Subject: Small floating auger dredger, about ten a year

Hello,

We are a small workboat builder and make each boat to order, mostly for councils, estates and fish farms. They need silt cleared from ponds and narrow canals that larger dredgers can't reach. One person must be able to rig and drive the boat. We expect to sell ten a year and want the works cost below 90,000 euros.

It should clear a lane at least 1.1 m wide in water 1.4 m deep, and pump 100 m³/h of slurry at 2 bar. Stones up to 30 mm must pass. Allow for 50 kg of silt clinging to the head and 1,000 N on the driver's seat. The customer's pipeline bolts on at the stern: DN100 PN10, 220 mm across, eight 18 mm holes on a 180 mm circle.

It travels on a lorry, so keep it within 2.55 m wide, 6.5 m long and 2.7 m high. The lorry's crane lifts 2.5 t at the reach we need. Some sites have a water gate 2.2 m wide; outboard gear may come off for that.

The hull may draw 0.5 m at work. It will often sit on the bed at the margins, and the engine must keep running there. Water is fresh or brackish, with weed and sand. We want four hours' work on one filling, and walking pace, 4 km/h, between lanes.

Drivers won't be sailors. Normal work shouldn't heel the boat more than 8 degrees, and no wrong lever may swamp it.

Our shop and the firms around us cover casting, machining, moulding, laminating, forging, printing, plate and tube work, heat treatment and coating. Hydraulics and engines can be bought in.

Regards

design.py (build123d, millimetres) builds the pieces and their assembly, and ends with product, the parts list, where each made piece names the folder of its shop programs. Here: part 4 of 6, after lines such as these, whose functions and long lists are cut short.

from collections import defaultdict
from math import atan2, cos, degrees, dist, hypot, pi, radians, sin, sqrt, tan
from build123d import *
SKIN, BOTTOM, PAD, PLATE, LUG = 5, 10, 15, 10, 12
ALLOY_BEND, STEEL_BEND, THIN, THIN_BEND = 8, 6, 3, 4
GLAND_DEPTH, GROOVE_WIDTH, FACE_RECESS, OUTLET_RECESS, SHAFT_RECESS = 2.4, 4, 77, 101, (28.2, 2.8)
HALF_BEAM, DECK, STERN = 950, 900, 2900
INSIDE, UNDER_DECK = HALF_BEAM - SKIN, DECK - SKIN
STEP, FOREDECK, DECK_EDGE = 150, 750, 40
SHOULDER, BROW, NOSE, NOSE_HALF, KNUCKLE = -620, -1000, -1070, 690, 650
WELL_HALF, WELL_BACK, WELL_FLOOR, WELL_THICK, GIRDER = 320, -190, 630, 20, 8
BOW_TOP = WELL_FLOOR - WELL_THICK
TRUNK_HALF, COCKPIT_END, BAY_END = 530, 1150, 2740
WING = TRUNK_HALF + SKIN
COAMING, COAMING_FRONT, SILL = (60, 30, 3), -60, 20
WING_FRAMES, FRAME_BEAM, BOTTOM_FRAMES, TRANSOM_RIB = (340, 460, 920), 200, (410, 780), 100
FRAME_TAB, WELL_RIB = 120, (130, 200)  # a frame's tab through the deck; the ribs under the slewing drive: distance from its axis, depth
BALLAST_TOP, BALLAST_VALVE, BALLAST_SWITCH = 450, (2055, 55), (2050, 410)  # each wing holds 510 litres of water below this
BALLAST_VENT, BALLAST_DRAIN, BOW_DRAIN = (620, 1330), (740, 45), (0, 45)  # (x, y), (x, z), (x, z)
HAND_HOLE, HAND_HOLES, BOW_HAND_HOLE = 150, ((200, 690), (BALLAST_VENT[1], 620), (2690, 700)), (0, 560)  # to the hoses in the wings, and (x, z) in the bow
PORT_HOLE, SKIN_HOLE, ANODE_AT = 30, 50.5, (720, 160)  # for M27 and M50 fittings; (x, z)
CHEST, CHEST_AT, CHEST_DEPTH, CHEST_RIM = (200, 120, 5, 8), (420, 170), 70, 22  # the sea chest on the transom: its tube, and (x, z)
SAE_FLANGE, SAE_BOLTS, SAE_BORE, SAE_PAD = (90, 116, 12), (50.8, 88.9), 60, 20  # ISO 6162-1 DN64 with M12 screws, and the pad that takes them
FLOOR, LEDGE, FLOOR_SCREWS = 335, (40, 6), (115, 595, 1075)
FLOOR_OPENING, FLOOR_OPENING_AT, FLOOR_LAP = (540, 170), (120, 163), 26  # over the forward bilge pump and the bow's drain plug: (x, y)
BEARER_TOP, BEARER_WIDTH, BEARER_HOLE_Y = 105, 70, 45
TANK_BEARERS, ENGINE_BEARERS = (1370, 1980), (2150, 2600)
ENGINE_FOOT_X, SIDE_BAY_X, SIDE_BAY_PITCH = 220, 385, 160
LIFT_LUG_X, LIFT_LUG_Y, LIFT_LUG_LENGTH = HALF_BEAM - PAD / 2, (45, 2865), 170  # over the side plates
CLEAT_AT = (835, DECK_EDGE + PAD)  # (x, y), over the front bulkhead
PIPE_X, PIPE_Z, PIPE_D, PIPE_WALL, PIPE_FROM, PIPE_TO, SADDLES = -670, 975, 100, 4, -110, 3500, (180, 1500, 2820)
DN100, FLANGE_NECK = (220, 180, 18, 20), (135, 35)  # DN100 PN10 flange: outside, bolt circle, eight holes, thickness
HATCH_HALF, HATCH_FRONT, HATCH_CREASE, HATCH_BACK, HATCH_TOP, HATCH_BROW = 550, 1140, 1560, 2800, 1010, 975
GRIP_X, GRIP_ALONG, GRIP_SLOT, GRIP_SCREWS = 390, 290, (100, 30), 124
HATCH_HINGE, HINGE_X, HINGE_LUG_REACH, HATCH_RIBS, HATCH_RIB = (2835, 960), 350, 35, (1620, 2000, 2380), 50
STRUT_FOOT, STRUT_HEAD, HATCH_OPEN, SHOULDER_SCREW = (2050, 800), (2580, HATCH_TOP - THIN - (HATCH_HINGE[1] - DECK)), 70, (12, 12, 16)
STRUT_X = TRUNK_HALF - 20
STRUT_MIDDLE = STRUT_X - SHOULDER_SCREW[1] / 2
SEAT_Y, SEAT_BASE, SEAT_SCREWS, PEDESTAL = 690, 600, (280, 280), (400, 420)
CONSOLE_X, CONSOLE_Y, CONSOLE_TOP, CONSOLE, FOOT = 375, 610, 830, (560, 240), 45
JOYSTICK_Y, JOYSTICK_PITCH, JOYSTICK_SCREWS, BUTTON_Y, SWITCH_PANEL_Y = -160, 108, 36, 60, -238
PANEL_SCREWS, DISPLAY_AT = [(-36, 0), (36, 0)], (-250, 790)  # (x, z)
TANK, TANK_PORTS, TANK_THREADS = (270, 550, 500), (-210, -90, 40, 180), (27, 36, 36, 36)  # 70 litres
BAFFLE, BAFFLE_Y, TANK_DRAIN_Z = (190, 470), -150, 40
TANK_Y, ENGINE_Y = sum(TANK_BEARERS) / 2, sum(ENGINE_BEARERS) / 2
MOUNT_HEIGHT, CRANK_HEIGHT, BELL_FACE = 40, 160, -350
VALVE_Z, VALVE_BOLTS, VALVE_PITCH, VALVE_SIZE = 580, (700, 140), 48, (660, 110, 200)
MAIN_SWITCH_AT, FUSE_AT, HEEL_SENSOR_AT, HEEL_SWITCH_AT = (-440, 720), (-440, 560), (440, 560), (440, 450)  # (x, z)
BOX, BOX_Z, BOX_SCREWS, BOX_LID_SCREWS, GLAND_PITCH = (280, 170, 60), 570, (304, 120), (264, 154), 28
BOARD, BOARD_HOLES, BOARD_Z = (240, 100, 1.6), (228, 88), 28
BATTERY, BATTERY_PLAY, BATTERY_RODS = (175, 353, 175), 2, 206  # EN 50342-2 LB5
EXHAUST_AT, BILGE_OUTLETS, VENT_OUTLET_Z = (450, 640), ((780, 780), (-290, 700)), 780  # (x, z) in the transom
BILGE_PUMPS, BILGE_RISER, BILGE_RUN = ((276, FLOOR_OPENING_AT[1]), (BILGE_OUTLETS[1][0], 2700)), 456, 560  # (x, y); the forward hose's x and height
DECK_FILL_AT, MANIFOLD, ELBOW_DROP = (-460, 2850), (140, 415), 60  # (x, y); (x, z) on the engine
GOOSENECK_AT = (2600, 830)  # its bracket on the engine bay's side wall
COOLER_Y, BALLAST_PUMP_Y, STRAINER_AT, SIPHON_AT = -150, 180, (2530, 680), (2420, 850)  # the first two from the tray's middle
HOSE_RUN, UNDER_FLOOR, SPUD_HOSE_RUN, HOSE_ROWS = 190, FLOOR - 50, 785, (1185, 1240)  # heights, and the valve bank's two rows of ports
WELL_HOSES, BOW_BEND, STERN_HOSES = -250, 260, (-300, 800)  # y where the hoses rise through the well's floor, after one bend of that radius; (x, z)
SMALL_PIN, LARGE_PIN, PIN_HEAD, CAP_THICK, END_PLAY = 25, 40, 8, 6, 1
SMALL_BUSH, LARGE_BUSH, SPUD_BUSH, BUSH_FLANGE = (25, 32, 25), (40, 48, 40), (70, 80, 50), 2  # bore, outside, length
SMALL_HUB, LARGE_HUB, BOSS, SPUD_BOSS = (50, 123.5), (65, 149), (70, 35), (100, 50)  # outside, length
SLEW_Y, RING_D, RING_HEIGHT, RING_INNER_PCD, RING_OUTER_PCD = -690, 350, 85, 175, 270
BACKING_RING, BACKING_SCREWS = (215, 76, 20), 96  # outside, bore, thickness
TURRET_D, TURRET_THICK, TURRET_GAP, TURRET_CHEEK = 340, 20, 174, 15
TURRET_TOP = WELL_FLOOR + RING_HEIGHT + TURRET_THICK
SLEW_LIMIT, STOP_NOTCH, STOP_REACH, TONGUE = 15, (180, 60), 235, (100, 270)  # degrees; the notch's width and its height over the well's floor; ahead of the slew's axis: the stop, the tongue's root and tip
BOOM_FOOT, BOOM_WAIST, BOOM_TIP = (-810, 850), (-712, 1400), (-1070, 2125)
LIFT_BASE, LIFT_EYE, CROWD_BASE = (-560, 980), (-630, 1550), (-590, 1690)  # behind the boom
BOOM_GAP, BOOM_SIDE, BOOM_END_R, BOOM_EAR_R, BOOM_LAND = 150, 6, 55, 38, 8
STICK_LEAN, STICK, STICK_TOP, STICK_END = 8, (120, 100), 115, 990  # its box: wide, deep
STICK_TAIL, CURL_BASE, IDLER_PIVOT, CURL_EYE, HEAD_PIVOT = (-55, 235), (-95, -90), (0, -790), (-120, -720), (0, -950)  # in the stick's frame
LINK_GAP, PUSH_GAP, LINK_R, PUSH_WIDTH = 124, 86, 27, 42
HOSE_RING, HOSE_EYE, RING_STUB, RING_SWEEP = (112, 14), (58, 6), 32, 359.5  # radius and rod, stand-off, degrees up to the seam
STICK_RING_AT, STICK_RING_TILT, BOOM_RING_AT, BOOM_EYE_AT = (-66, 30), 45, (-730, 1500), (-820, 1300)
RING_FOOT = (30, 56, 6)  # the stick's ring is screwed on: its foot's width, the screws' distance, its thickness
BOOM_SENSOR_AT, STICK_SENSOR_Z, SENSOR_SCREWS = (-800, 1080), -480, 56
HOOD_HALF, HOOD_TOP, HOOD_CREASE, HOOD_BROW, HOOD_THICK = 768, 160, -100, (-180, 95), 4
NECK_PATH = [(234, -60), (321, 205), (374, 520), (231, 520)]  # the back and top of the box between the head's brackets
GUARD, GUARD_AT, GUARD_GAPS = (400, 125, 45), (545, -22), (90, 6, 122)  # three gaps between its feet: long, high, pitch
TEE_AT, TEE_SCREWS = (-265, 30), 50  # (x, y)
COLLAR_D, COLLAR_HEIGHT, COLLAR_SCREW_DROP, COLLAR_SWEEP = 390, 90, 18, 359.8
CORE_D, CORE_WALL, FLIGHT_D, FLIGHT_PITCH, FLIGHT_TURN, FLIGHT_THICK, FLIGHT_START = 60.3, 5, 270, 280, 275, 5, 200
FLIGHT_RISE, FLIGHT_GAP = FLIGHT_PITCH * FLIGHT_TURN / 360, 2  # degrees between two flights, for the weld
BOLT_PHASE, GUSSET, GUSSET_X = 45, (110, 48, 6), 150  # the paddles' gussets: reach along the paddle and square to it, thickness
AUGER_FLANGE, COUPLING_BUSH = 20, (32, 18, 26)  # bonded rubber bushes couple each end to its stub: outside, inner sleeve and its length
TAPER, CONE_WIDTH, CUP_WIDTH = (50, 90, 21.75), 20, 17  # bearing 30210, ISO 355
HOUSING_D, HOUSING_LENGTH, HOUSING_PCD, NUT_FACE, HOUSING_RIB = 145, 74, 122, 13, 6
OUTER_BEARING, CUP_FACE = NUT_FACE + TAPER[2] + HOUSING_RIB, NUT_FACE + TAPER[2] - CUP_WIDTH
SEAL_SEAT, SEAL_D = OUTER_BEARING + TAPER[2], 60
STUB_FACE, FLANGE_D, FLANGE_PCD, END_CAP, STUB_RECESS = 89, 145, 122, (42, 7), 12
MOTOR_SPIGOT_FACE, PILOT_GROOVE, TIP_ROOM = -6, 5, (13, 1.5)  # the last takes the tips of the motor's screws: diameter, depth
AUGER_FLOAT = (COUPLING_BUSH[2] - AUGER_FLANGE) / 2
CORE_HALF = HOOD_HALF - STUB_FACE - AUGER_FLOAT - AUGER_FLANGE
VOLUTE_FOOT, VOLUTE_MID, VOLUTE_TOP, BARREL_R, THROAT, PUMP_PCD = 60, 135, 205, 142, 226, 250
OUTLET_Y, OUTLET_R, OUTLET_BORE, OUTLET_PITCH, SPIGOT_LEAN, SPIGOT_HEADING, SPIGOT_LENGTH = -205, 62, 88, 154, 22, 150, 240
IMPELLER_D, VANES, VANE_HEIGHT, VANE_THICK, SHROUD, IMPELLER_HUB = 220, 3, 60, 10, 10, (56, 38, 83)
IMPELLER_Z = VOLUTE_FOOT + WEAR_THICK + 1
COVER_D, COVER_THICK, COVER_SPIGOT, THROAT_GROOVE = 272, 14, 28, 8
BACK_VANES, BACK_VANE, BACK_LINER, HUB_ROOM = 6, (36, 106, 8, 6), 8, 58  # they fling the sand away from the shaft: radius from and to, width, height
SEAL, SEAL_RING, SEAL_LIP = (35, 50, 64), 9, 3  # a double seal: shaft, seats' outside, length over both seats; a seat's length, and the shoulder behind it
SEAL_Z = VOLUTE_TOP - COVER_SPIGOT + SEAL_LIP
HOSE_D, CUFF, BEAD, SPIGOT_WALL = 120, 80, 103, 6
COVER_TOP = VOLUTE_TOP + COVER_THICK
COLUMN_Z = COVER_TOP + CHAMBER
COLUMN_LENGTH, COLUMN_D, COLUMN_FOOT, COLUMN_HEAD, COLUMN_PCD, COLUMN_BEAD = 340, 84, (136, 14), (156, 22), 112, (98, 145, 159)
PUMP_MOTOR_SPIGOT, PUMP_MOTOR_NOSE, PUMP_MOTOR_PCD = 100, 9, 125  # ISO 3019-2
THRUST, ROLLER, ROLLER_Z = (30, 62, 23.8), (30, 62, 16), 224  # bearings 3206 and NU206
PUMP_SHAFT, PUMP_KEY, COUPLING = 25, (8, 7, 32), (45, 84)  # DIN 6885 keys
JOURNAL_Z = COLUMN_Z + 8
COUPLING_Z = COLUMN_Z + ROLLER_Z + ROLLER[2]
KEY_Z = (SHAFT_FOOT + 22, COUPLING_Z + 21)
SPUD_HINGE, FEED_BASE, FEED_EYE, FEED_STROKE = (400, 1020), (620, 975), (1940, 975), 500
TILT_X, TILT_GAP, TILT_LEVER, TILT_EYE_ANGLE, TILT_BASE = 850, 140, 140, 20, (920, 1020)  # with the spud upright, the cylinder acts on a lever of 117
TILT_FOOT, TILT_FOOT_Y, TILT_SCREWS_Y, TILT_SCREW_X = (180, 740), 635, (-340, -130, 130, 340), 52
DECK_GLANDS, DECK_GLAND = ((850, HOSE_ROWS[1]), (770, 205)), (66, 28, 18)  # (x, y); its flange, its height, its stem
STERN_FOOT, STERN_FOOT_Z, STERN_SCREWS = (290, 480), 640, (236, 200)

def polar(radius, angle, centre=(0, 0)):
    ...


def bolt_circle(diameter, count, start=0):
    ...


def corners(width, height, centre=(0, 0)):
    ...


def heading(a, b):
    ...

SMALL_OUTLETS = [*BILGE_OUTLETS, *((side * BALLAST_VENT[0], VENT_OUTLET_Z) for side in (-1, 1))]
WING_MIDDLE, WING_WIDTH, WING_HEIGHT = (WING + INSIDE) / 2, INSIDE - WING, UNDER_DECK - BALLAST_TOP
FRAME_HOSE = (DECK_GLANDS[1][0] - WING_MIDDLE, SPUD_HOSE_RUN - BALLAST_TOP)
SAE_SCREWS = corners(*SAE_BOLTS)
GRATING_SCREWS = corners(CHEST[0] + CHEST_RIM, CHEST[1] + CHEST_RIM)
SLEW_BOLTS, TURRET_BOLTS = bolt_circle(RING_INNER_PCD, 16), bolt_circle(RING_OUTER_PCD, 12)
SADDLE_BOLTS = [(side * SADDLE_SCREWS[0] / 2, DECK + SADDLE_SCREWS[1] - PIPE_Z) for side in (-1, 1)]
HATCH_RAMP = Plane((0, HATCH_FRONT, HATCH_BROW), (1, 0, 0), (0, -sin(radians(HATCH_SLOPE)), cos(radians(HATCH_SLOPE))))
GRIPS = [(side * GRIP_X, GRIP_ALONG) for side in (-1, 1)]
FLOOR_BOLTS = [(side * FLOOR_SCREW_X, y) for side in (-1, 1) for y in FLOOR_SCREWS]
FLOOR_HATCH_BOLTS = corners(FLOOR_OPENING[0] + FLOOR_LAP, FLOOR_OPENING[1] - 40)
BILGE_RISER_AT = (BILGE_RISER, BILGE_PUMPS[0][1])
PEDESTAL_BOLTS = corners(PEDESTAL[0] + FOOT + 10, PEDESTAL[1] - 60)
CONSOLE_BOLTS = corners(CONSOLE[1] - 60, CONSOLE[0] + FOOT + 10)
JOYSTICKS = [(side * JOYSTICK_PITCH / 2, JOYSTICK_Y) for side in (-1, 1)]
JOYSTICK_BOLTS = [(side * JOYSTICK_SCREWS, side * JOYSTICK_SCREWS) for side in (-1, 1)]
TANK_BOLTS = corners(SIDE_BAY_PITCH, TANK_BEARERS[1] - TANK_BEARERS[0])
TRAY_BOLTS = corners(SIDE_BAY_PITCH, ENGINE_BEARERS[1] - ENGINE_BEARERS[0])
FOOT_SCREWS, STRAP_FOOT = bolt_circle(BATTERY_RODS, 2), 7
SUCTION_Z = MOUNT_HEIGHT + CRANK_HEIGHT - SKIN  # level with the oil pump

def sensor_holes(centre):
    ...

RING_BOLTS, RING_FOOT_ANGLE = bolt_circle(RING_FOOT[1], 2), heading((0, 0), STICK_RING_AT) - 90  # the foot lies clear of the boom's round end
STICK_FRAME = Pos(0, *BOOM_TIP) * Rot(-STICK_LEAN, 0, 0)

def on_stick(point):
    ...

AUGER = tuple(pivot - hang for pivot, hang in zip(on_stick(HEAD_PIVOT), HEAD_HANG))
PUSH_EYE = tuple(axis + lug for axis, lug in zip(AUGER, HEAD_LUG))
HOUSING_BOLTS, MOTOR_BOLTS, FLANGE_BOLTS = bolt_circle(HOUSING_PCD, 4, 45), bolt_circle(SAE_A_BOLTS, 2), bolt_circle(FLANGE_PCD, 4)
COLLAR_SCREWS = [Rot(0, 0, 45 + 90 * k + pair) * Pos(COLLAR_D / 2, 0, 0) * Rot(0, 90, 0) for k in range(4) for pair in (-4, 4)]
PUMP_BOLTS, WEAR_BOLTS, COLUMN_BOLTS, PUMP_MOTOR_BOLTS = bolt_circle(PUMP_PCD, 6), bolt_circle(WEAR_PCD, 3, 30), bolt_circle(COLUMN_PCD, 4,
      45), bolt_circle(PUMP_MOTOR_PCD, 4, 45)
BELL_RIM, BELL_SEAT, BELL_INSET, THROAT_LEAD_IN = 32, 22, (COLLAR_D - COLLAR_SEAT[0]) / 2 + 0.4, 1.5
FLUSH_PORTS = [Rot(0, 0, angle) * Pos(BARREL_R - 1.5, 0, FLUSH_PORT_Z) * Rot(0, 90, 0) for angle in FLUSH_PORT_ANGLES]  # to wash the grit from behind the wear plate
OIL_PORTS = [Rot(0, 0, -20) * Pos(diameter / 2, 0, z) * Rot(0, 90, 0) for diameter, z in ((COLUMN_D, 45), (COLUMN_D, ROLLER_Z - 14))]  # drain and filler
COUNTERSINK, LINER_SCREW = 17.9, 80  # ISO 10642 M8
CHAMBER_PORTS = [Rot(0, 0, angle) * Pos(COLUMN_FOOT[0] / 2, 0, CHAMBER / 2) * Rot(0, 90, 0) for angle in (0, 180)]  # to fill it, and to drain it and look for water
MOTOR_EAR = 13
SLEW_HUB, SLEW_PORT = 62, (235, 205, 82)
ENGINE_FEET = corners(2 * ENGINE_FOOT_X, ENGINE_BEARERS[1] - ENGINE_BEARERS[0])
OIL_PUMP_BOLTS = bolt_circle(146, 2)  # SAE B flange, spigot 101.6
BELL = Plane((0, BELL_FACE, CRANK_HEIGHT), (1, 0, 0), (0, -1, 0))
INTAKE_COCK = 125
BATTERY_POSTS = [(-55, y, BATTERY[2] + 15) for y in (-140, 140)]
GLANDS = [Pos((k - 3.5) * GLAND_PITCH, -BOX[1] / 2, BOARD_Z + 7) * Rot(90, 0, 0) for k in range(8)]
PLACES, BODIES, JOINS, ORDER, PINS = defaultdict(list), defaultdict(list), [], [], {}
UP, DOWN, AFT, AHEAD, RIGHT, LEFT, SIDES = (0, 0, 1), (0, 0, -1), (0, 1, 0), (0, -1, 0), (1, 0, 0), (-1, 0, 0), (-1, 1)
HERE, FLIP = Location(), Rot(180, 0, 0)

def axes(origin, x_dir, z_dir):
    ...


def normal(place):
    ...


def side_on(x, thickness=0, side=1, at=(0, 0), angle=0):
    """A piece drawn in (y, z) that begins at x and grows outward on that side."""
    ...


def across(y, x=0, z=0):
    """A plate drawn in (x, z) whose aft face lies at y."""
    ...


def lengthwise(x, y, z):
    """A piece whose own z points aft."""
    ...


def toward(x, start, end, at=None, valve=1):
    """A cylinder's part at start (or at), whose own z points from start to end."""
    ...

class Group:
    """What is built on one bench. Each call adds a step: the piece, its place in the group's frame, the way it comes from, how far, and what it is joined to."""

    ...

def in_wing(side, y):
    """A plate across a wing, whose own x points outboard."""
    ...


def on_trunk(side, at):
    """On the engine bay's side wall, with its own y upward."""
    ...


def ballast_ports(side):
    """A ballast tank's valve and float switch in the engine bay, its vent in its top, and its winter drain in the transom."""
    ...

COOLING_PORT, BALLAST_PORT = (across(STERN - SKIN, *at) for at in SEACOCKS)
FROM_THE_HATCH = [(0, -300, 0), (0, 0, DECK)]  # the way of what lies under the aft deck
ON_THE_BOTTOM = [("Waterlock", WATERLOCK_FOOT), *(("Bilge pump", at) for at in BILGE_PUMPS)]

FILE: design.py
def weld_hull(hull):
    bottom = hull.put("Bottom plate")
    bow = hull.put("Bow plate", come=AHEAD, weld=bottom)
    front = hull.put("Front bulkhead", across(DECK_EDGE), weld=bottom)
    trunk = {side: hull.put(name + " trunk side", side_on(TRUNK_HALF, SKIN, side), travel=DECK, weld=[bottom, front]) for side, name in zip(SIDES, ("Left", "Right"))}
    cockpit = hull.put("Cockpit bulkhead", across(COCKPIT_END + SKIN), travel=DECK, weld=[bottom, *trunk.values()])
    transom = hull.put("Transom", across(STERN), AFT, weld=[bottom, *trunk.values()])
    for y in TANK_BEARERS + ENGINE_BEARERS:
        web = hull.put("Bearer web", across(y - BEARER_HOLE_Y + 2 * SKIN, z=BOTTOM), travel=DECK, weld=bottom)
        hull.put("Bearer flange", Pos(0, y - BEARER_HOLE_Y, BEARER_TOP - PAD), travel=DECK, weld=[web, *trunk.values()])
    for y in BOTTOM_FRAMES:
        hull.put("Bearer web", across(y, z=BOTTOM), travel=DECK, weld=[bottom, *trunk.values()])
    hull.put("Flange pad", COOLING_PORT, AHEAD, 50, weld=transom)
    hull.put("Port boss", BALLAST_PORT, AHEAD, 50, weld=transom)
    chest = hull.put("Sea chest", mouth := lengthwise(CHEST_AT[0], STERN, CHEST_AT[1]), AFT, 50, weld=transom)
    hull.put("Chest flange", mouth * Pos(0, 0, CHEST_DEPTH - PAD), AFT, 50, weld=chest)
    for piece, at in ON_THE_BOTTOM:
        hull.put("Foot pad", Pos(*at, BOTTOM), travel=50, weld=bottom)
    hull.put("Port boss", bow_drain := lengthwise(BOW_DRAIN[0], DECK_EDGE, BOW_DRAIN[1]), AFT, 50, weld=front)
    hull.put("Strut block", side_on(STRUT_X, at=STRUT_FOOT), LEFT, 50, weld=trunk[1])
    frames, girders, walls = {}, {}, {}
    for side in SIDES:
        ledge = axes((side * TRUNK_HALF, FLOOR_SCREWS[-1] + 40 if side > 0 else FLOOR_SCREWS[0] - 40, FLOOR - PLATE), (-side, 0, 0), (0, -side, 0))
        hull.put("Floor ledge", ledge, (-side, 0, 0), 100, weld=trunk[side])
        hull.put("Transom rib", side_on(BOOM_GAP / 2, GIRDER, side), travel=DECK, weld=[bottom, transom])
        tank = hull.put("Ballast tank top", axes((0, 0, BALLAST_TOP - SKIN * (side > 0)), (side, 0, 0), (0, 0, side)), (side, 0, 0), 450,
                        weld=[front, transom, trunk[side]])
        for place, plate in zip(ballast_ports(side).values(), (trunk[side], trunk[side], tank, transom)):
            hull.put("Port boss", place, normal(place), 50, weld=plate)
        hull.put("Anode", lengthwise(side * ANODE_AT[0], STERN, ANODE_AT[1]), AFT, 50, weld=transom)
        frames[side] = [hull.put("Wing frame", in_wing(side, y), (side, 0, 0), 450, weld=[tank, trunk[side]]) for y in WING_FRAMES]
        girders[side] = hull.put("Bow girder", side_on(WELL_HALF, GIRDER, side), travel=DECK, weld=[bottom, bow, front])
        walls[side] = hull.put("Side plate", side_on(INSIDE, SKIN, side), (side, 0, 0), weld=[bottom, front, transom, tank, *frames[side]])
    seating = Group("well floor", "hull")
    well = seating.put("Well floor", Pos(0, 0, BOW_TOP), weld=[bow, *girders.values()])
    for way in SIDES:
        seating.put("Well rib", across(SLEW_Y + way * WELL_RIB[0] + PLATE / 2, z=BOW_TOP), DOWN, weld=[well, *girders.values()])
    seating.put("Backing ring", Pos(0, SLEW_Y, BOW_TOP - BACKING_RING[2]), DOWN)
    seating.screws(6, 30, Pos(0, SLEW_Y, WELL_FLOOR), bolt_circle(BACKING_SCREWS, 2))
    hull.take(seating, travel=400)
    back = hull.put("Well back", across(WELL_BACK + GIRDER), weld=[well, *girders.values()])
    hull.put("Slew stop", across(SLEW_Y - STOP_REACH + WELL_THICK / 2, z=WELL_FLOOR), weld=[well, *girders.values()])
    foredeck = hull.put("Foredeck", weld=[bow, back, *girders.values(), *walls.values()])
    decks = {}
    for side in SIDES:
        along = Vector(side * (NOSE_HALF - INSIDE), NOSE - SHOULDER, 0).normalized()
        facing = along.cross(Vector(UP))
        hull.put("Bow cheek", axes((side * INSIDE, SHOULDER, 0), along, facing) * Pos(0, 0, -SKIN * (side > 0)), (side, -0.5, 0),
              weld=[bow, foredeck, walls[side]])
        decks[side] = hull.put("Left deck" if side < 0 else "Right deck", Pos(0, 0, UNDER_DECK),
                               weld=[foredeck, transom, trunk[side], walls[side], *frames[side]])
    aft_deck = hull.put("Aft deck", Pos(0, 0, UNDER_DECK), weld=[transom, *decks.values()])
    coamings = [hull.put("Coaming", lengthwise(side * (TRUNK_HALF + COAMING[0] / 2), COAMING_FRONT, DECK + COAMING[1] / 2), weld=decks[side]) for side in SIDES]
    hull.put("Aft coaming", side_on(-TRUNK_HALF, at=(BAY_END + COAMING[0] / 2, DECK + COAMING[1] / 2)), weld=[aft_deck, *coamings])
    hull.put("Sill", side_on(-TRUNK_HALF, at=(DECK_EDGE - SILL / 2, DECK + SILL / 2)), weld=[foredeck, *coamings])
    hull.put("Transom pad", lengthwise(0, STERN, STERN_FOOT_Z), AFT, weld=transom)
    for side, deck in decks.items():
        hull.put("Spud pad", Pos(side * TILT_X, TILT_FOOT_Y, DECK), weld=[deck, *frames[side]])
        for y, way in zip(LIFT_LUG_Y, (1, -1)):
            hull.put("Lifting lug", axes((side * LIFT_LUG_X - way * PAD / 2, y, DECK), (0, way, 0), (way, 0, 0)), weld=[deck, walls[side]])
        hull.put("Cleat", across(CLEAT_AT[1], side * CLEAT_AT[0], DECK), weld=deck)
        hull.put("Tapped lug", side_on(HINGE_X, PAD, side, HATCH_HINGE, 90), weld=aft_deck)
    for place in SADDLE_PLACES:
        hull.put("Saddle lug", place * Pos(0, 0, -PAD), weld=decks[-1])
    hull.put("Intake grating", grating := mouth * Pos(0, 0, CHEST_DEPTH), AFT, 50)
    hull.screws(6, 16, grating * Pos(0, 0, SKIN), GRATING_SCREWS)
    hull.guard("Well seal", Pos(0, WELL_HOSES, BOW_TOP), well)
    hull.guard("Bulkhead seal", lengthwise(0, DECK_EDGE - SKIN, HOSE_RUN), front)
    hull.guard("Bulkhead guard", cockpit_wall(0, HOSE_RUN) * Pos(0, 0, -SKIN), cockpit)
    hull.guard("Lead guard", cockpit_wall(0, UNDER_FLOOR) * Pos(0, 0, -SKIN), cockpit)
    hull.guard("Transom guard", lengthwise(STERN_HOSES[0], STERN - SKIN, STERN_HOSES[1]), transom)
    for side in SIDES:
        for y, frame in zip(WING_FRAMES, frames[side]):
            hull.guard("Frame guard", in_wing(side, y) * Pos(*FRAME_HOSE), frame)
        inboard = (-side * WING_WIDTH, 0, 0)
        ways = {"Ballast valve": [(0, 0, DECK)], "Hose nipple": [(0, 0, 50), inboard, (0, 0, DECK)]}
        for piece, place in ballast_ports(side).items():
            hull.put(piece, place * Pos(0, 0, PAD), normal(place), 90, then=ways.get(piece, ()))
        for x, z in (at for at in SMALL_OUTLETS if side * at[0] > 0):
            hull.put("Small skin fitting", lengthwise(x, STERN, z), AFT, 70)
            hull.put("Small skin nut", across(STERN - SKIN, x, z), AHEAD, 200, then=[(0, 0, HAND_HOLES[-1][1] - z), inboard] * (abs(x) > WING) + [(0, 0, DECK)])
        for (x, y), (hole_y, hole_z) in zip(DECK_GLANDS, HAND_HOLES[1::-1]):
            hull.put("Deck gland", Pos(side * x, y, DECK), travel=30)
            hull.put("Large skin nut", Pos(side * x, y, UNDER_DECK) * FLIP, DOWN, UNDER_DECK - hole_z,
                     then=[(0, hole_y - y, 0), (-side * (x - SIDE_BAY_X), 0, 0), (0, 0, DECK)])
        for at in HAND_HOLES:
            hull.guard("Hand hole plug", axes((side * WING, *at), AFT, (-side, 0, 0)), trunk[side])
        for row in HOSE_ROWS:
            hull.guard("Grommet", axes((side * WING, row, SPUD_HOSE_RUN), AFT, (-side, 0, 0)), trunk[side])
    hull.guard("Hand hole plug", lengthwise(BOW_HAND_HOLE[0], DECK_EDGE - SKIN, BOW_HAND_HOLE[1]), front)
    hull.guard("Grommet", axes((WING, BILGE_PUMPS[0][1], BILGE_RUN), AFT, LEFT), trunk[1])
    hull.put("Screw plug", bow_drain * Pos(0, 0, PAD), AFT, 20)
    hull.put("Ballast valve", BALLAST_PORT * Pos(0, 0, PAD) * Rot(0, 0, -90), AHEAD, 20, then=[(0, 0, 100), *FROM_THE_HATCH])
    hull.put("Seacock", seat := COOLING_PORT * Pos(0, 0, SAE_PAD), AHEAD, 20, then=[(0, 0, 100), *FROM_THE_HATCH])
    hull.fasten("Screw M12x30", seat * Pos(0, 0, SAE_FLANGE[2]), SAE_SCREWS, INTAKE_COCK, then=FROM_THE_HATCH)
    fit_deck_pipe(hull)


SADDLE_PLACES = [across(y + GIRDER, PIPE_X, PIPE_Z) for y in SADDLES]


def fit_deck_pipe(hull):
    line = Group("deck pipe", "hull")
    pipe = line.put("Deck pipe", lengthwise(PIPE_X, PIPE_FROM + CUFF, PIPE_Z))
    tail = line.put("Hose tail", lengthwise(PIPE_X, PIPE_FROM, PIPE_Z), AHEAD, 50, weld=pipe)
    neck = line.put("Flange neck", across(PIPE_TO + 4 - DN100[3], PIPE_X, PIPE_Z), AFT, 50, weld=pipe)
    line.put("Pipe flange", lengthwise(PIPE_X, PIPE_TO + 4 - DN100[3], PIPE_Z), AFT, 50, weld=[pipe, neck])
    for place in SADDLE_PLACES:
        line.put("Pipe saddle", place, DOWN, 50, weld=pipe)
    hull.take(line)
    for place in SADDLE_PLACES:
        hull.sidle("Screw M8x20", place * Pos(0, 0, GIRDER), SADDLE_BOLTS, 22, ways=[[(side * 22, 0, 0), (0, 0, 200)] for side in SIDES])
    hose_end(hull, tail, axes((PIPE_X, PIPE_FROM, PIPE_Z), RIGHT, AHEAD))


def hose_end(group, tail, mouth):
    """The slurry hose's cuff, pushed over a tail and clamped."""
    way = normal(mouth)
    cuff = group.put("Hose cuff", mouth * Pos(0, 0, -CUFF), way, CUFF + 5, press=tail)
    group.put("Hose clamp", mouth * Pos(0, 0, 15 - CUFF), way, CUFF, clamp=cuff)


ENGINE = Pos(0, ENGINE_Y, BEARER_TOP + MOUNT_HEIGHT)
TANK_LID = BEARER_TOP + SKIN + TANK[2] + PLATE
TRAY_TOP = BEARER_TOP + PLATE
SUCTION_PORT = across(-TANK[1] / 2, z=SKIN + SUCTION_Z)  # on the oil tank's front end
SUCTION_VALVE = Pos(SIDE_BAY_X, TANK_Y, BEARER_TOP) * SUCTION_PORT * Pos(0, 0, SAE_PAD)
DISPLAY = axes((DISPLAY_AT[0], DECK_EDGE, DISPLAY_AT[1]), LEFT, AFT)


def cockpit_wall(x, z):
    return axes((x, COCKPIT_END, z), RIGHT, AHEAD)


def bay_wall(x, z):
    return lengthwise(x, COCKPIT_END + SKIN, z)


def hang(hull, piece, wall, then=()):
    hull.put(piece, wall, normal(wall), 60, then=then)
    hull.fasten("Screw M5x12", wall * Pos(0, 0, 7), PANEL_SCREWS, 50)


def fit_machinery(hull):
    for piece, at in ON_THE_BOTTOM:
        hull.put(piece, seat := Pos(*at, BOTTOM + PAD), then=(way := FROM_THE_HATCH if at[1] > ENGINE_Y else ()))
        hull.fasten("Screw M8x16", seat * Pos(0, 0, STRAP_FOOT), FOOT_SCREWS, 300, then=way)
    floor = hull.put("Cockpit floor", Pos(0, 0, FLOOR - PLATE), travel=DECK)
    for at in ((-CONSOLE_X, CONSOLE_Y), (CONSOLE_X, CONSOLE_Y), BILGE_RISER_AT):
        hull.guard("Floor guard", Pos(*at, FLOOR - PLATE), floor)
    hull.screws(6, 16, Pos(0, 0, FLOOR), FLOOR_BOLTS)
    hull.put("Exhaust outlet", lengthwise(EXHAUST_AT[0], STERN, EXHAUST_AT[1]), AFT, 70)
    hull.put("Exhaust nut", across(STERN - SKIN, *EXHAUST_AT), AHEAD, 300)
    hull.put("Deck fill", Pos(*DECK_FILL_AT, DECK), travel=70)
    hull.put("Large skin nut", Pos(*DECK_FILL_AT, UNDER_DECK) * FLIP, DOWN, 100, then=FROM_THE_HATCH)
    hull.put("Valve bank", bay_wall(0, VALVE_Z), AFT, 100)
    hull.screws(10, 35, bay_wall(0, VALVE_Z) * Pos(0, 0, PAD), corners(*VALVE_BOLTS))
    hull.fasten("Lock nut", cockpit_wall(0, VALVE_Z), corners(*VALVE_BOLTS), 20)
    for piece, wall in (("Main switch", cockpit_wall(*MAIN_SWITCH_AT)), ("Heel switch", cockpit_wall(*HEEL_SWITCH_AT)),
                        ("Fuse holder", bay_wall(*FUSE_AT)), ("Display", DISPLAY)):
        hang(hull, piece, wall)
    hull.put("Inclinometer", wall := bay_wall(*HEEL_SENSOR_AT), AFT, 30)
    hull.fasten("Screw M5x12", wall * Pos(0, 0, 7), sensor_holes((0, 0)), 40)

    box = Group("controller", "hull", cockpit_wall(0, BOX_Z))
    box.put("Controller box")
    for place in GLANDS:
        box.put("Gland", place, AHEAD, 12)
    box.put("Controller board", Pos(0, 0, BOARD_Z), travel=60)
    box.screws(3, 8, Pos(0, 0, BOARD_Z + BOARD[2]), corners(*BOARD_HOLES))
    box.put("Controller lid", Pos(0, 0, BOX[2]), travel=30)
    box.screws(4, 12, Pos(0, 0, BOX[2] + 4), corners(*BOX_LID_SCREWS))
    hull.take(box, AHEAD)
    hull.screws(5, 12, box.frame * Pos(0, 0, 7), corners(*BOX_SCREWS))

    for side, name, fittings in ((-1, "fuel tank", ("Dip pipe", "Level sender", "Tank elbow", "Tank elbow")),
                                 (1, "oil tank", ("Dip pipe", "Oil switch", "Filler cap", "Return filter"))):
        tank = Group(name, "hull", Pos(side * SIDE_BAY_X, TANK_Y, BEARER_TOP))
        base = tank.put("Tank base")
        first = tank.put("Tank wall", Pos(0, 0, SKIN), weld=base)
        second = tank.put("Tank wall" if side < 0 else "Ported tank wall", Pos(0, 0, SKIN) * Rot(0, 0, 180), travel=TANK[2] + 10, weld=[base, first])
        if side > 0:
            tank.put("Tank baffle", across(BAFFLE_Y, SKIN - TANK[0] / 2, SKIN), travel=TANK[2], weld=[base, second])
            tank.put("Flange pad", SUCTION_PORT, AHEAD, 20, weld=second)
            tank.put("Port boss", drain := across(-TANK[1] / 2, z=SKIN + TANK_DRAIN_Z), AHEAD, 20, weld=second)
        tank.put("Tank lid", Pos(0, 0, SKIN + TANK[2]), weld=[first, second])
        if side > 0:
            tank.put("Screw plug", drain * Pos(0, 0, PAD), AHEAD, 20)
        for piece, y in zip(fittings, TANK_PORTS):
            tank.put(piece, Pos(0, y, TANK_LID - BEARER_TOP), travel=TANK[2])
        hull.take(tank, travel=DECK)
        hull.screws(10, 20, tank.frame * Pos(0, 0, SKIN), TANK_BOLTS)
        hull.put("Tray", Pos(side * SIDE_BAY_X, ENGINE_Y, BEARER_TOP), travel=DECK)
    hull.put("Suction valve", SUCTION_VALVE, AHEAD, 20, then=[(60, 0, 0), (0, 0, DECK)])
    hull.sidle("Screw M12x30", SUCTION_VALVE * Pos(0, 0, SAE_FLANGE[2]), SAE_SCREWS, 32, ways=[[(x, 0, 0), (0, 0, DECK)] for x, y in SAE_SCREWS])
    left, right = (Pos(side * SIDE_BAY_X, ENGINE_Y, TRAY_TOP) for side in SIDES)
    hull.put("Battery frame", left, travel=DECK)
    hull.screws(10, 35, left * Pos(0, 0, PLATE), TRAY_BOLTS)
    hull.screws(10, 25, right, TRAY_BOLTS)
    battery = hull.put("Battery", left, travel=DECK)
    hull.put("Terminal fuse", left * Pos(*BATTERY_POSTS[0][:2], BATTERY[2]), travel=30, clamp=battery)
    hull.put("Battery bar", left * Pos(0, 0, BATTERY[2]), travel=DECK)
    hull.screws(8, 200, left * Pos(0, 0, BATTERY[2] + PLATE), FOOT_SCREWS)
    for piece, y in (("Oil cooler", COOLER_Y), ("Ballast pump", BALLAST_PUMP_Y)):
        hull.put(piece, right * Pos(0, y), travel=DECK)
        hull.screws(8, 16, right * Pos(0, y, STRAP_FOOT), FOOT_SCREWS)
    hang(hull, "Gooseneck", on_trunk(1, GOOSENECK_AT), FROM_THE_HATCH)

    hull.fasten("Engine mount", ENGINE * Pos(0, 0, -MOUNT_HEIGHT), ENGINE_FEET, 30)
    power = Group("power pack", "hull", ENGINE)
    power.put("Engine")
    power.put("Oil pump", BELL.location, AHEAD, 60)
    power.screws(12, 35, BELL.location * Pos(0, 0, PAD), OIL_PUMP_BOLTS)
    hull.take(power, travel=100, then=[(0, -40, 0), (0, 0, DECK)])
    hull.screws(10, 20, ENGINE * Pos(0, 0, PLATE), ENGINE_FEET)
    hang(hull, "Strainer", on_trunk(1, STRAINER_AT))
    hang(hull, "Siphon breaker", on_trunk(1, SIPHON_AT))


def fit_cockpit(hull):
    seat = Group("seat", "hull", Pos(0, SEAT_Y, FLOOR))
    seat.put("Seat pedestal")
    seat.put("Seat", Pos(0, 0, SEAT_BASE - FLOOR))
    seat.screws(8, 16, Pos(0, 0, SEAT_BASE - FLOOR - SKIN) * FLIP, corners(*SEAT_SCREWS))
    hull.take(seat, travel=DECK)
    hull.screws(8, 16, seat.frame * Pos(0, 0, SKIN), PEDESTAL_BOLTS)
    for side, device in ((-1, "Key switch"), (1, "Stop button")):
        hull.put("Console", foot := Pos(side * CONSOLE_X, CONSOLE_Y, FLOOR), travel=DECK)
        hull.screws(8, 16, foot * Pos(0, 0, SKIN), CONSOLE_BOLTS)
        top = foot * Pos(0, 0, CONSOLE_TOP - FLOOR)
        hull.put(device, top * Pos(0, BUTTON_Y), travel=60)
        hang(hull, "Switch panel", top * Pos(0, SWITCH_PANEL_Y) * Rot(0, 0, 180 * (side > 0)))
        for at in JOYSTICKS:
            hull.put("Joystick", top * Pos(*at), travel=80)
            hull.screws(5, 12, top * Pos(*at, 7), JOYSTICK_BOLTS)

    hull.put("Floor hatch", lid := Pos(*FLOOR_OPENING_AT, FLOOR), travel=DECK)
    hull.screws(6, 20, lid * Pos(0, 0, PLATE), FLOOR_HATCH_BOLTS)

    hatch = Group("hatch", "hatch")
    top = hatch.put("Hatch top")
    beams = [hatch.put("Hatch rib", across(y, z=HATCH_TOP - THIN), DOWN, weld=top) for y in HATCH_RIBS]
    for side in SIDES:
        hatch.put("Hatch side", side_on(HATCH_HALF - THIN, THIN, side), (side, 0, 0), weld=[top, *beams])
        hatch.put("Hatch lug", side_on(HINGE_X - (SHOULDER_SCREW[1] + PLATE) / 2, PLATE, side, HATCH_HINGE), AFT, weld=top)
    hatch.put("Tapped lug", side_on(STRUT_X - SHOULDER_SCREW[1] - PAD, at=STRUT_HEAD, angle=-90), DOWN, weld=top)
    for at in GRIPS:
        hatch.put("Hatch grip", HATCH_RAMP.location * Pos(*at), tuple(HATCH_RAMP.z_dir), 40)
        hatch.screws(4, 12, HATCH_RAMP.location * Pos(*at, 3), bolt_circle(GRIP_SCREWS, 2))
        hatch.fasten("Grip nut", HATCH_RAMP.location * Pos(*at, -THIN) * FLIP, bolt_circle(GRIP_SCREWS, 2), 10)
    hull.unit(("Strut tube", toward(STRUT_MIDDLE, STRUT_FOOT, STRUT_HEAD), "strut tube"),
          ("Strut rod", toward(STRUT_MIDDLE, STRUT_FOOT, STRUT_HEAD, STRUT_HEAD), "strut rod"))
    hull.put("Shoulder screw", axes((STRUT_X, *STRUT_FOOT), AFT, LEFT), LEFT, 30)
    hull.take(hatch)
    for side in SIDES:
        hull.put("Shoulder screw", axes((side * HINGE_X, *HATCH_HINGE), AFT, (-side, 0, 0)), (-side, 0, 0), 30)
    hull.put("Shoulder screw", axes((STRUT_X - SHOULDER_SCREW[1], *STRUT_HEAD), AFT, RIGHT), RIGHT, 80, "hatch")


def fit_cartridge(owner, name, motor, frame, fixed, moving, spin):
    """Housing, two greased taper roller bearings back to back, seals, stub shaft and nut, screwed to the plate at the frame; then its motor."""
    group, turned = Group(name + " cartridge", fixed, owner.frame * frame), Rot(0, 0, spin)
    housing = group.put("Bearing housing")
    outer = group.unit(("Taper cup", Pos(0, 0, OUTER_BEARING), fixed), ("Taper cone", Pos(0, 0, SEAL_SEAT - CONE_WIDTH), moving), UP, 50)
    group.put("Cassette seal", Pos(0, 0, SEAL_SEAT + 1), UP, 30, press=housing)
    stub = group.put("Stub shaft", turned, UP, STUB_FACE, moving, press=outer[1])
    inner = group.unit(("Taper cup", Pos(0, 0, CUP_FACE), fixed), ("Taper cone", Pos(0, 0, NUT_FACE), moving), DOWN, 50)
    group.put("Shaft nut", Pos(0, 0, NUT_FACE - 11), DOWN, 30, moving)
    group.put("End cap", Pos(0, 0, STUB_FACE - STUB_RECESS), UP, 10, moving, press=stub)
    cover = Group(name + " cover", fixed, group.frame)
    pilot = cover.put("Pilot cover")
    cover.o_ring("Pilot ring", PILOT_GROOVE + GROOVE_WIDTH / 2, UP, on=pilot)
    cover.o_ring("Face ring", MOTOR_SPIGOT_FACE + GLAND_DEPTH / 2, DOWN)
    group.take(cover, DOWN, 20)
    JOINS.extend([[outer[0], housing, "press"], [inner[0], housing, "press"], [inner[1], stub, "press"]])
    outward = normal(frame)
    owner.take(group, outward, 100)
    owner.screws(10, 30, frame * Pos(0, 0, -LUG) * FLIP, HOUSING_BOLTS, fixed)
    owner.unit((motor, frame, fixed), (motor + " shaft", frame * turned, moving), tuple(-v for v in outward), 80)
    owner.screws(12, 25, frame * Pos(0, 0, -LUG - MOTOR_EAR) * FLIP, MOTOR_BOLTS, fixed)


def bolt_flange(owner, frame, spin, body):
    owner.sidle("Flange bolt", frame * Rot(0, 0, spin) * Pos(0, 0, STUB_FACE + LUG), FLANGE_BOLTS, 26, body)


def bolt_coupling(head, frame, spin):
    """The lower bolts come up from under the hood, the upper ones from under its brow."""
    face = frame * Rot(0, 0, spin) * Pos(0, 0, STUB_FACE + COUPLING_BUSH[2])
    spots = sorted(FLANGE_BOLTS, key=lambda spot: -(face * Pos(*spot)).position.Y)
    ways = [[(0, -FLIGHT_D, 0) if (face * Pos(*spot)).position.Z > 0 else (0, 0, -FLIGHT_D)] for spot in spots]
    head.sidle("Coupling bolt", face, spots, 41, "auger", ways)


HEAD = Pos(0, *AUGER)
PUMP = HEAD * Pos(0, 0, HOOD_TOP + PLATE + COLLAR_HEIGHT)
PUMP_MOTOR = Pos(0, 0, COLUMN_Z + COLUMN_LENGTH)
SPIGOT = Pos(0, OUTLET_Y, VOLUTE_TOP + PLATE) * Rot(0, 0, SPIGOT_HEADING) * Rot(0, SPIGOT_LEAN, 0)
AUGER_DRIVES = {side: (axes((side * HOOD_HALF, 0, 0), (0, -side, 0), (-side, 0, 0)), -side * BOLT_PHASE) for side in SIDES}

def build_pump():
    pump = Group("pump", "head", PUMP)
    column = pump.put("Pump column", Pos(0, 0, COLUMN_Z))
    shaft = pump.put("Pump shaft", HERE, DOWN, 400, "impeller")
    thrust = pump.unit(("Thrust outer ring", Pos(0, 0, JOURNAL_Z), "head"), ("Thrust inner ring", Pos(0, 0, JOURNAL_Z), "impeller"), DOWN, 150)
    roller = pump.unit(("Roller outer ring", Pos(0, 0, COLUMN_Z + ROLLER_Z), "head"),
          ("Roller inner ring", Pos(0, 0, COLUMN_Z + ROLLER_Z), "impeller"), UP, 130)
    JOINS.extend(pair for outer, inner in (thrust, roller) for pair in ([outer, column, "press"], [inner, shaft, "press"]))
    sleeve = pump.put("Shaft sleeve", Pos(0, 0, JOURNAL_Z) * FLIP, DOWN, 130, "impeller")
    pump.o_ring("Shaft ring", IMPELLER_Z + IMPELLER_HUB[2] + SHAFT_RECESS[1] / 2, DOWN, 55, "impeller")
    pump.o_ring("Face ring", COLUMN_Z + GLAND_DEPTH / 2, DOWN, 120)
    chamber = pump.put("Seal chamber", Pos(0, 0, COVER_TOP), DOWN, 130)
    middle, seats = Pos(0, 0, SEAL_Z + SEAL[2] / 2), []
    for half in (middle, middle * FLIP):
        seat, bellows = pump.unit(("Seal seat", half * Pos(0, 0, SEAL[2] / 2 - SEAL_RING), "head"), ("Seal bellows", half, "impeller"), DOWN, 130)
        JOINS.append([bellows, sleeve, "press"])
        seats.append(seat)
    pump.o_ring("Face ring", COVER_TOP - GLAND_DEPTH / 2, DOWN, 100)
    cover = pump.put("Pump cover", Pos(0, 0, VOLUTE_TOP), DOWN, 130)
    JOINS.extend([seat, holder, "press"] for seat, holder in zip(seats, (chamber, cover)))
    pump.o_ring("Throat ring", VOLUTE_TOP - THROAT_GROOVE - GROOVE_WIDTH / 2, DOWN, 80, on=cover)
    pump.put("Back liner", underside := Pos(0, 0, VOLUTE_TOP - COVER_SPIGOT) * FLIP, DOWN, 60)
    pump.fasten("Liner screw", underside * Pos(0, 0, BACK_LINER), COLUMN_BOLTS, LINER_SCREW + 2)
    for z in KEY_Z:
        pump.put("Key", side_on(PUMP_SHAFT / 2 - 4, at=(0, z)), RIGHT, 8, "impeller")
    pump.put("Impeller", Pos(0, 0, IMPELLER_Z), DOWN, 100, "impeller")
    nose = Pos(0, 0, IMPELLER_Z + IMPELLER_HUB[1]) * FLIP
    pump.put("Small cap", nose, DOWN, 60, "impeller")
    pump.screws(10, 20, nose * Pos(0, 0, CAP_THICK), body="impeller")
    pump.put("Bearing spacer", Pos(0, 0, COUPLING_Z), UP, 110)
    pump.put("Coupling", Pos(0, 0, COUPLING_Z), UP, 120, "impeller")
    pump.o_ring("Face ring", COLUMN_Z + COLUMN_LENGTH - PUMP_MOTOR_NOSE - GLAND_DEPTH / 2, UP, 20)
    pump.unit(("Pump motor", PUMP_MOTOR, "head"), ("Pump motor shaft", PUMP_MOTOR, "impeller"), UP, 80)
    pump.sidle("Screw M10x35", PUMP_MOTOR * Pos(0, 0, 16), PUMP_MOTOR_BOLTS, 37)
    pump.put("Volute", HERE, DOWN, 160)
    pump.screws(8, 25, Pos(0, 0, COVER_TOP), PUMP_BOLTS)
    for place in (*FLUSH_PORTS, *(Pos(0, 0, COLUMN_Z) * port for port in OIL_PORTS), *(Pos(0, 0, COVER_TOP) * port for port in CHAMBER_PORTS)):
        pump.put("Taper plug", place, normal(place), 10)
    inlet = Group("inlet", "head", PUMP)
    inlet.put("Inlet bell")
    wear = inlet.put("Wear plate", Pos(0, 0, VOLUTE_FOOT))
    inlet.o_ring("Throat ring", VOLUTE_FOOT + THROAT_GROOVE + GROOVE_WIDTH / 2, UP, 30, on=wear)
    inlet.screws(8, 50, Pos(0, 0, BELL_SEAT) * FLIP, [(x, -y) for x, y in WEAR_BOLTS])
    pump.take(inlet, DOWN, 80)
    pump.screws(8, 50, Pos(0, 0, BELL_SEAT) * FLIP, PUMP_BOLTS)
    outlet = Group("outlet", "head", PUMP)
    flange = outlet.put("Outlet flange", Pos(0, OUTLET_Y, VOLUTE_TOP))
    spigot = outlet.put("Hose spigot", SPIGOT, weld=flange)
    tail = outlet.put("Hose tail", SPIGOT * Pos(0, 0, SPIGOT_LENGTH) * FLIP, normal(SPIGOT), 50, weld=spigot)
    pump.o_ring("Outlet ring", VOLUTE_TOP - GLAND_DEPTH / 2, UP, at=(0, OUTLET_Y))
    pump.take(outlet, UP, 30)
    pump.sidle("Flange bolt", Pos(0, OUTLET_Y, VOLUTE_TOP + PLATE), bolt_circle(OUTLET_PITCH, 2), 26)
    hose_end(pump, tail, SPIGOT * Pos(0, 0, SPIGOT_LENGTH))
    return pump


def build_head():
    head = Group("head", "head", HEAD)
    hood = head.put("Hood")
    for side in SIDES:
        head.put("End wall", side_on(HOOD_HALF, LUG, side), (side, 0, 0), weld=hood)  # on a mandrel through both motors' holes
        head.put("Hose guard", Pos(side * GUARD_AT[0], GUARD_AT[1], HOOD_TOP), weld=hood)  # stitch welds
    brackets = {side: head.put("Head bracket", side_on(LINK_GAP / 2, PLATE, side), AFT, weld=hood) for side in SIDES}
    web = head.put("Bracket web", across(NECK_PATH[-1][0], z=NECK_PATH[0][1]), AFT, weld=[*brackets.values()])
    head.put("Bracket back", side_on(-LINK_GAP / 2), AFT, weld=[web, *brackets.values()])
    for at in (on_stick(HEAD_PIVOT), PUSH_EYE):
        head.pin_stop("Link pin", at, brackets)
    skirt = head.put("Skirt", Pos(0, 0, HOOD_TOP), weld=hood)
    base = head.put("Collar base", Pos(0, 0, HOOD_TOP), travel=100, weld=[hood, skirt, *brackets.values()])
    head.put("Collar", Pos(0, 0, HOOD_TOP + PLATE) * Rot(0, 0, 90), travel=100, weld=base)
    head.put("Tee block", tee := Pos(*TEE_AT, HOOD_TOP), travel=100)
    head.screws(5, 40, tee * Pos(0, 0, 35), bolt_circle(TEE_SCREWS, 2))

    auger = Group("auger", "auger", HEAD * side_on(0))
    core = auger.put("Auger core", Pos(0, 0, -CORE_HALF))
    paddles = [auger.put("Paddle", Rot(0, 0, angle) * Rot(0, 90, 0) * Pos(0, 0, -PLATE / 2), (*polar(1, angle + 90), 0), weld=core) for angle in (90, 270)]
    for angle in (0, 180):
        for side in SIDES:
            auger.put("Paddle gusset", Rot(0, 0, angle) * Pos(0, 0, side * GUSSET_X - GUSSET[2] / 2), (*polar(1, angle + 90), 0), 100, weld=[core, *paddles])
    for k in range(2):
        turn = k * (FLIGHT_TURN + FLIGHT_GAP)
        start = FLIGHT_START + FLIGHT_PITCH * turn / 360
        auger.put("Left hand flight", Pos(0, 0, start) * Rot(0, 0, -turn), UP, CORE_HALF, weld=core)
        auger.put("Right hand flight", Pos(0, 0, -start - FLIGHT_RISE) * Rot(0, 0, -turn - FLIGHT_TURN), DOWN, CORE_HALF, weld=core)
    seats = {side: side_on(0).inverse() * frame * Rot(0, 0, spin) * Pos(0, 0, STUB_FACE) for side, (frame, spin) in AUGER_DRIVES.items()}
    flanges = {side: auger.put("Auger flange", seat * Pos(0, 0, AUGER_FLOAT), (0, 0, side), 50, weld=core) for side, seat in seats.items()}
    for side, (frame, spin) in AUGER_DRIVES.items():
        for at in FLANGE_BOLTS:
            auger.put("Coupling bush", seats[side] * Pos(*at), (0, 0, side), 30, press=flanges[side])
        fit_cartridge(head, "left auger" if side < 0 else "right auger", "Auger motor", frame, "head", "auger", spin)
    head.take(auger, DOWN)
    for frame, spin in AUGER_DRIVES.values():
        bolt_coupling(head, frame, spin)
    head.take(build_pump(), (0, 0, 1), 60)
    for place in COLLAR_SCREWS:
        head.screws(10, 20, Pos(0, 0, HOOD_TOP + PLATE + COLLAR_HEIGHT - COLLAR_SCREW_DROP) * place)
    return head


def hose_guide(group, piece, plate, side, x, at, ring, tilt=0):
    """A ring of rod on a stub, welded to a plate whose outer face lies at x. The stub's weld closes the ring's seam."""
    stub = group.put("Ring stub", side_on(x, RING_STUB, side, at), (side, 0, 0), 50, weld=plate)
    centre = Pos(side * (x + RING_STUB + ring[1] / 2 + ring[0]), *at)
    group.put(piece, centre * Rot(-tilt, 0, 0) * Rot(0, 0, 180 if side > 0 else 0), (side, 0, 0), 50, weld=stub)


def fit_arm(hull):
    ring = Pos(0, SLEW_Y, WELL_FLOOR)
    hull.unit(("Slew housing", ring, "hull"), ("Slew ring", ring, "turret"))
    hull.fasten("Slew bolt", ring * Pos(0, 0, SLEW_HUB), SLEW_BOLTS, 102)
    turret = Group("turret", "turret")
    base = turret.put("Turret base", Pos(0, SLEW_Y, TURRET_TOP - TURRET_THICK))
    cheeks = {side: turret.put("Turret cheek", side_on(TURRET_GAP / 2, TURRET_CHEEK, side), weld=base) for side in SIDES}
    turret.put("Turret web", across(SLEW_Y + PLATE, z=TURRET_TOP), weld=[base, *cheeks.values()])
    bosses = {side: turret.put("Fork boss", side_on(TURRET_GAP / 2, BOSS[1], side, BOOM_FOOT), (side, 0, 0), 50, weld=cheeks[side]) for side in SIDES}
    turret.pin_stop("Foot pin", BOOM_FOOT, bosses)
    turret.pin_stop("Lift pin", LIFT_BASE, cheeks)
    hull.take(turret)
    hull.fasten("Turret bolt", Pos(0, SLEW_Y, TURRET_TOP), TURRET_BOLTS, 42, "turret")

    boom = Group("boom", "boom")
    plates = {-1: boom.put("Left boom side", side_on(BOOM_GAP / 2, BOOM_SIDE, -1))}
    back = boom.put("Boom back", side_on(-BOOM_GAP / 2), RIGHT, weld=plates[-1])
    belly = boom.put("Boom belly", side_on(-BOOM_GAP / 2), RIGHT, weld=plates[-1])
    plates[1] = boom.put("Right boom side", side_on(BOOM_GAP / 2), RIGHT, weld=[back, belly])
    foot = boom.put("Foot hub", side_on(BUSH_FLANGE - (TURRET_GAP - END_PLAY) / 2, at=BOOM_FOOT), RIGHT, weld=[*plates.values()])
    bosses = {side: boom.put("Fork boss", side_on(BOOM_GAP / 2, BOSS[1], side, BOOM_TIP), (side, 0, 0), 50, weld=plates[side]) for side in SIDES}
    boom.pin_stop("Fork pin", BOOM_TIP, bosses, side=-1)
    for at in (LIFT_EYE, CROWD_BASE):
        boom.pin_stop("Boom pin", at, {side: boom.put("Pin doubler", side_on(BOOM_GAP / 2 + BOOM_SIDE, PLATE, side, at), (side, 0, 0), 50, weld=plates[side])
                                       for side in SIDES})
    hose_guide(boom, "Hose ring", plates[-1], -1, BOOM_GAP / 2 + BOOM_SIDE, BOOM_RING_AT, HOSE_RING)
    hose_guide(boom, "Hose eye", plates[1], 1, BOOM_GAP / 2 + BOOM_SIDE, BOOM_EYE_AT, HOSE_EYE)
    boom.bushes("Large bush", LARGE_BUSH, [foot] * 2, TURRET_GAP - END_PLAY, BOOM_FOOT)
    boom.put("Inclinometer", seat := side_on(BOOM_GAP / 2 + BOOM_SIDE, at=BOOM_SENSOR_AT), RIGHT, 30)
    boom.screws(5, 16, seat * Pos(0, 0, 7), sensor_holes((0, 0)))
    hull.take(boom, (0, -0.3, 1))
    hull.pin(BOOM_FOOT)
    hull.ram("Lift", "lift", LIFT_BASE, LIFT_EYE, AFT, 200)
    hull.pin(LIFT_BASE)
    hull.pin(LIFT_EYE)

    stick = Group("stick", "stick", STICK_FRAME)
    tube = stick.put("Stick channel")
    stick.put("Stick back", across(STICK[1] / 2), AFT, weld=tube)
    stick.put("Stick top cap", Pos(0, 0, STICK_TOP) * Rot(-45, 0, 0), (0, 1, 1), weld=tube)
    stick.put("Stick end cap", Pos(0, 0, -STICK_END - SKIN), DOWN, weld=tube)
    cheeks = {side: stick.put("Stick plate", side_on(STICK[0] / 2, LUG, side), (side, 0, 0), weld=tube) for side in SIDES}
    pivot = stick.put("Large hub", side_on(BUSH_FLANGE - LARGE_HUB[1] / 2), RIGHT, weld=[*cheeks.values()])
    hubs = {at: stick.put("Small hub", side_on(BUSH_FLANGE - SMALL_HUB[1] / 2, at=at), RIGHT, weld=tube) for at in (IDLER_PIVOT, HEAD_PIVOT)}
    stick.eye_bosses(cheeks, STICK[0], STICK_TAIL)
    for at in (STICK_TAIL, CURL_BASE):
        stick.pin_stop("Link pin", on_stick(at), cheeks)
    guide = Group("stick ring", "stick", STICK_FRAME)
    foot = guide.put("Ring foot", seat := axes((-STICK[0] / 2 - LUG, *STICK_RING_AT), (0, *polar(1, RING_FOOT_ANGLE)), LEFT))
    hose_guide(guide, "Hose ring", foot, -1, STICK[0] / 2 + LUG + RING_FOOT[2], STICK_RING_AT, HOSE_RING, STICK_RING_TILT)
    stick.take(guide, LEFT, 50)
    stick.screws(8, 16, seat * Pos(0, 0, RING_FOOT[2]), RING_BOLTS)
    stick.bushes("Large bush", LARGE_BUSH, [pivot] * 2, LARGE_HUB[1], (0, 0))
    for at, small in hubs.items():
        stick.bushes("Small bush", SMALL_BUSH, [small] * 2, SMALL_HUB[1], at)
    stick.put("Inclinometer", seat := side_on(STICK[0] / 2, at=(0, STICK_SENSOR_Z)), RIGHT, 30)
    stick.screws(5, 12, seat * Pos(0, 0, 7), sensor_holes((0, 0)))
    hull.take(stick, AHEAD)
    hull.pin(BOOM_TIP)
    hull.ram("Crowd", "crowd", CROWD_BASE, on_stick(STICK_TAIL), (0, 0.8, 0.6), 200)
    hull.pin(CROWD_BASE)
    hull.pin(on_stick(STICK_TAIL))

    hull.take(build_head(), AHEAD)
    hull.pin(on_stick(HEAD_PIVOT))
    eye, idler = on_stick(CURL_EYE), on_stick(IDLER_PIVOT)
    push = Group("push link", "push link")
    tube = push.put("Small hub", side_on(BUSH_FLANGE - SMALL_HUB[1] / 2, at=PUSH_EYE))
    along, bosses = (0, *polar(1, heading(PUSH_EYE, eye))), []
    for side in SIDES:
        bar = push.put("Push link", side_on(PUSH_GAP / 2, PLATE, side, eye, heading(eye, PUSH_EYE)), along, 50, weld=tube)
        bosses.append(push.put("Link boss", side_on(SMALL_HUB[1] / 2 - SMALL_BUSH[2], SMALL_BUSH[2] - BUSH_FLANGE, side, eye), along, 50, weld=bar))
    push.bushes("Small bush", SMALL_BUSH, [tube] * 2, SMALL_HUB[1], PUSH_EYE)
    push.bushes("Small bush", SMALL_BUSH, bosses, SMALL_HUB[1], eye)
    hull.take(push, AHEAD, 90)
    hull.pin(PUSH_EYE)
    hull.ram("Curl", "curl", on_stick(CURL_BASE), eye, AHEAD, 100)
    hull.pin(on_stick(CURL_BASE))
    for side, name, at, other in ((-1, "left idler", idler, eye), (1, "right idler", eye, idler)):
        link = Group(name, "idler")
        plate = link.put("Idler link", side_on(LINK_GAP / 2, PLATE, side, idler, heading(idler, eye)))
        link.pin_stop("Link pin", at, {side: plate}, side=-side, angle=heading(at, other))
        hull.take(link, (side, 0, 0), 50)
    hull.pin(idler)
    hull.pin(eye)


SPUDS = (("left spud", -1, 1), ("right spud", 1, 2))
TILT_EYE = polar(TILT_LEVER, TILT_EYE_ANGLE, SPUD_HINGE)
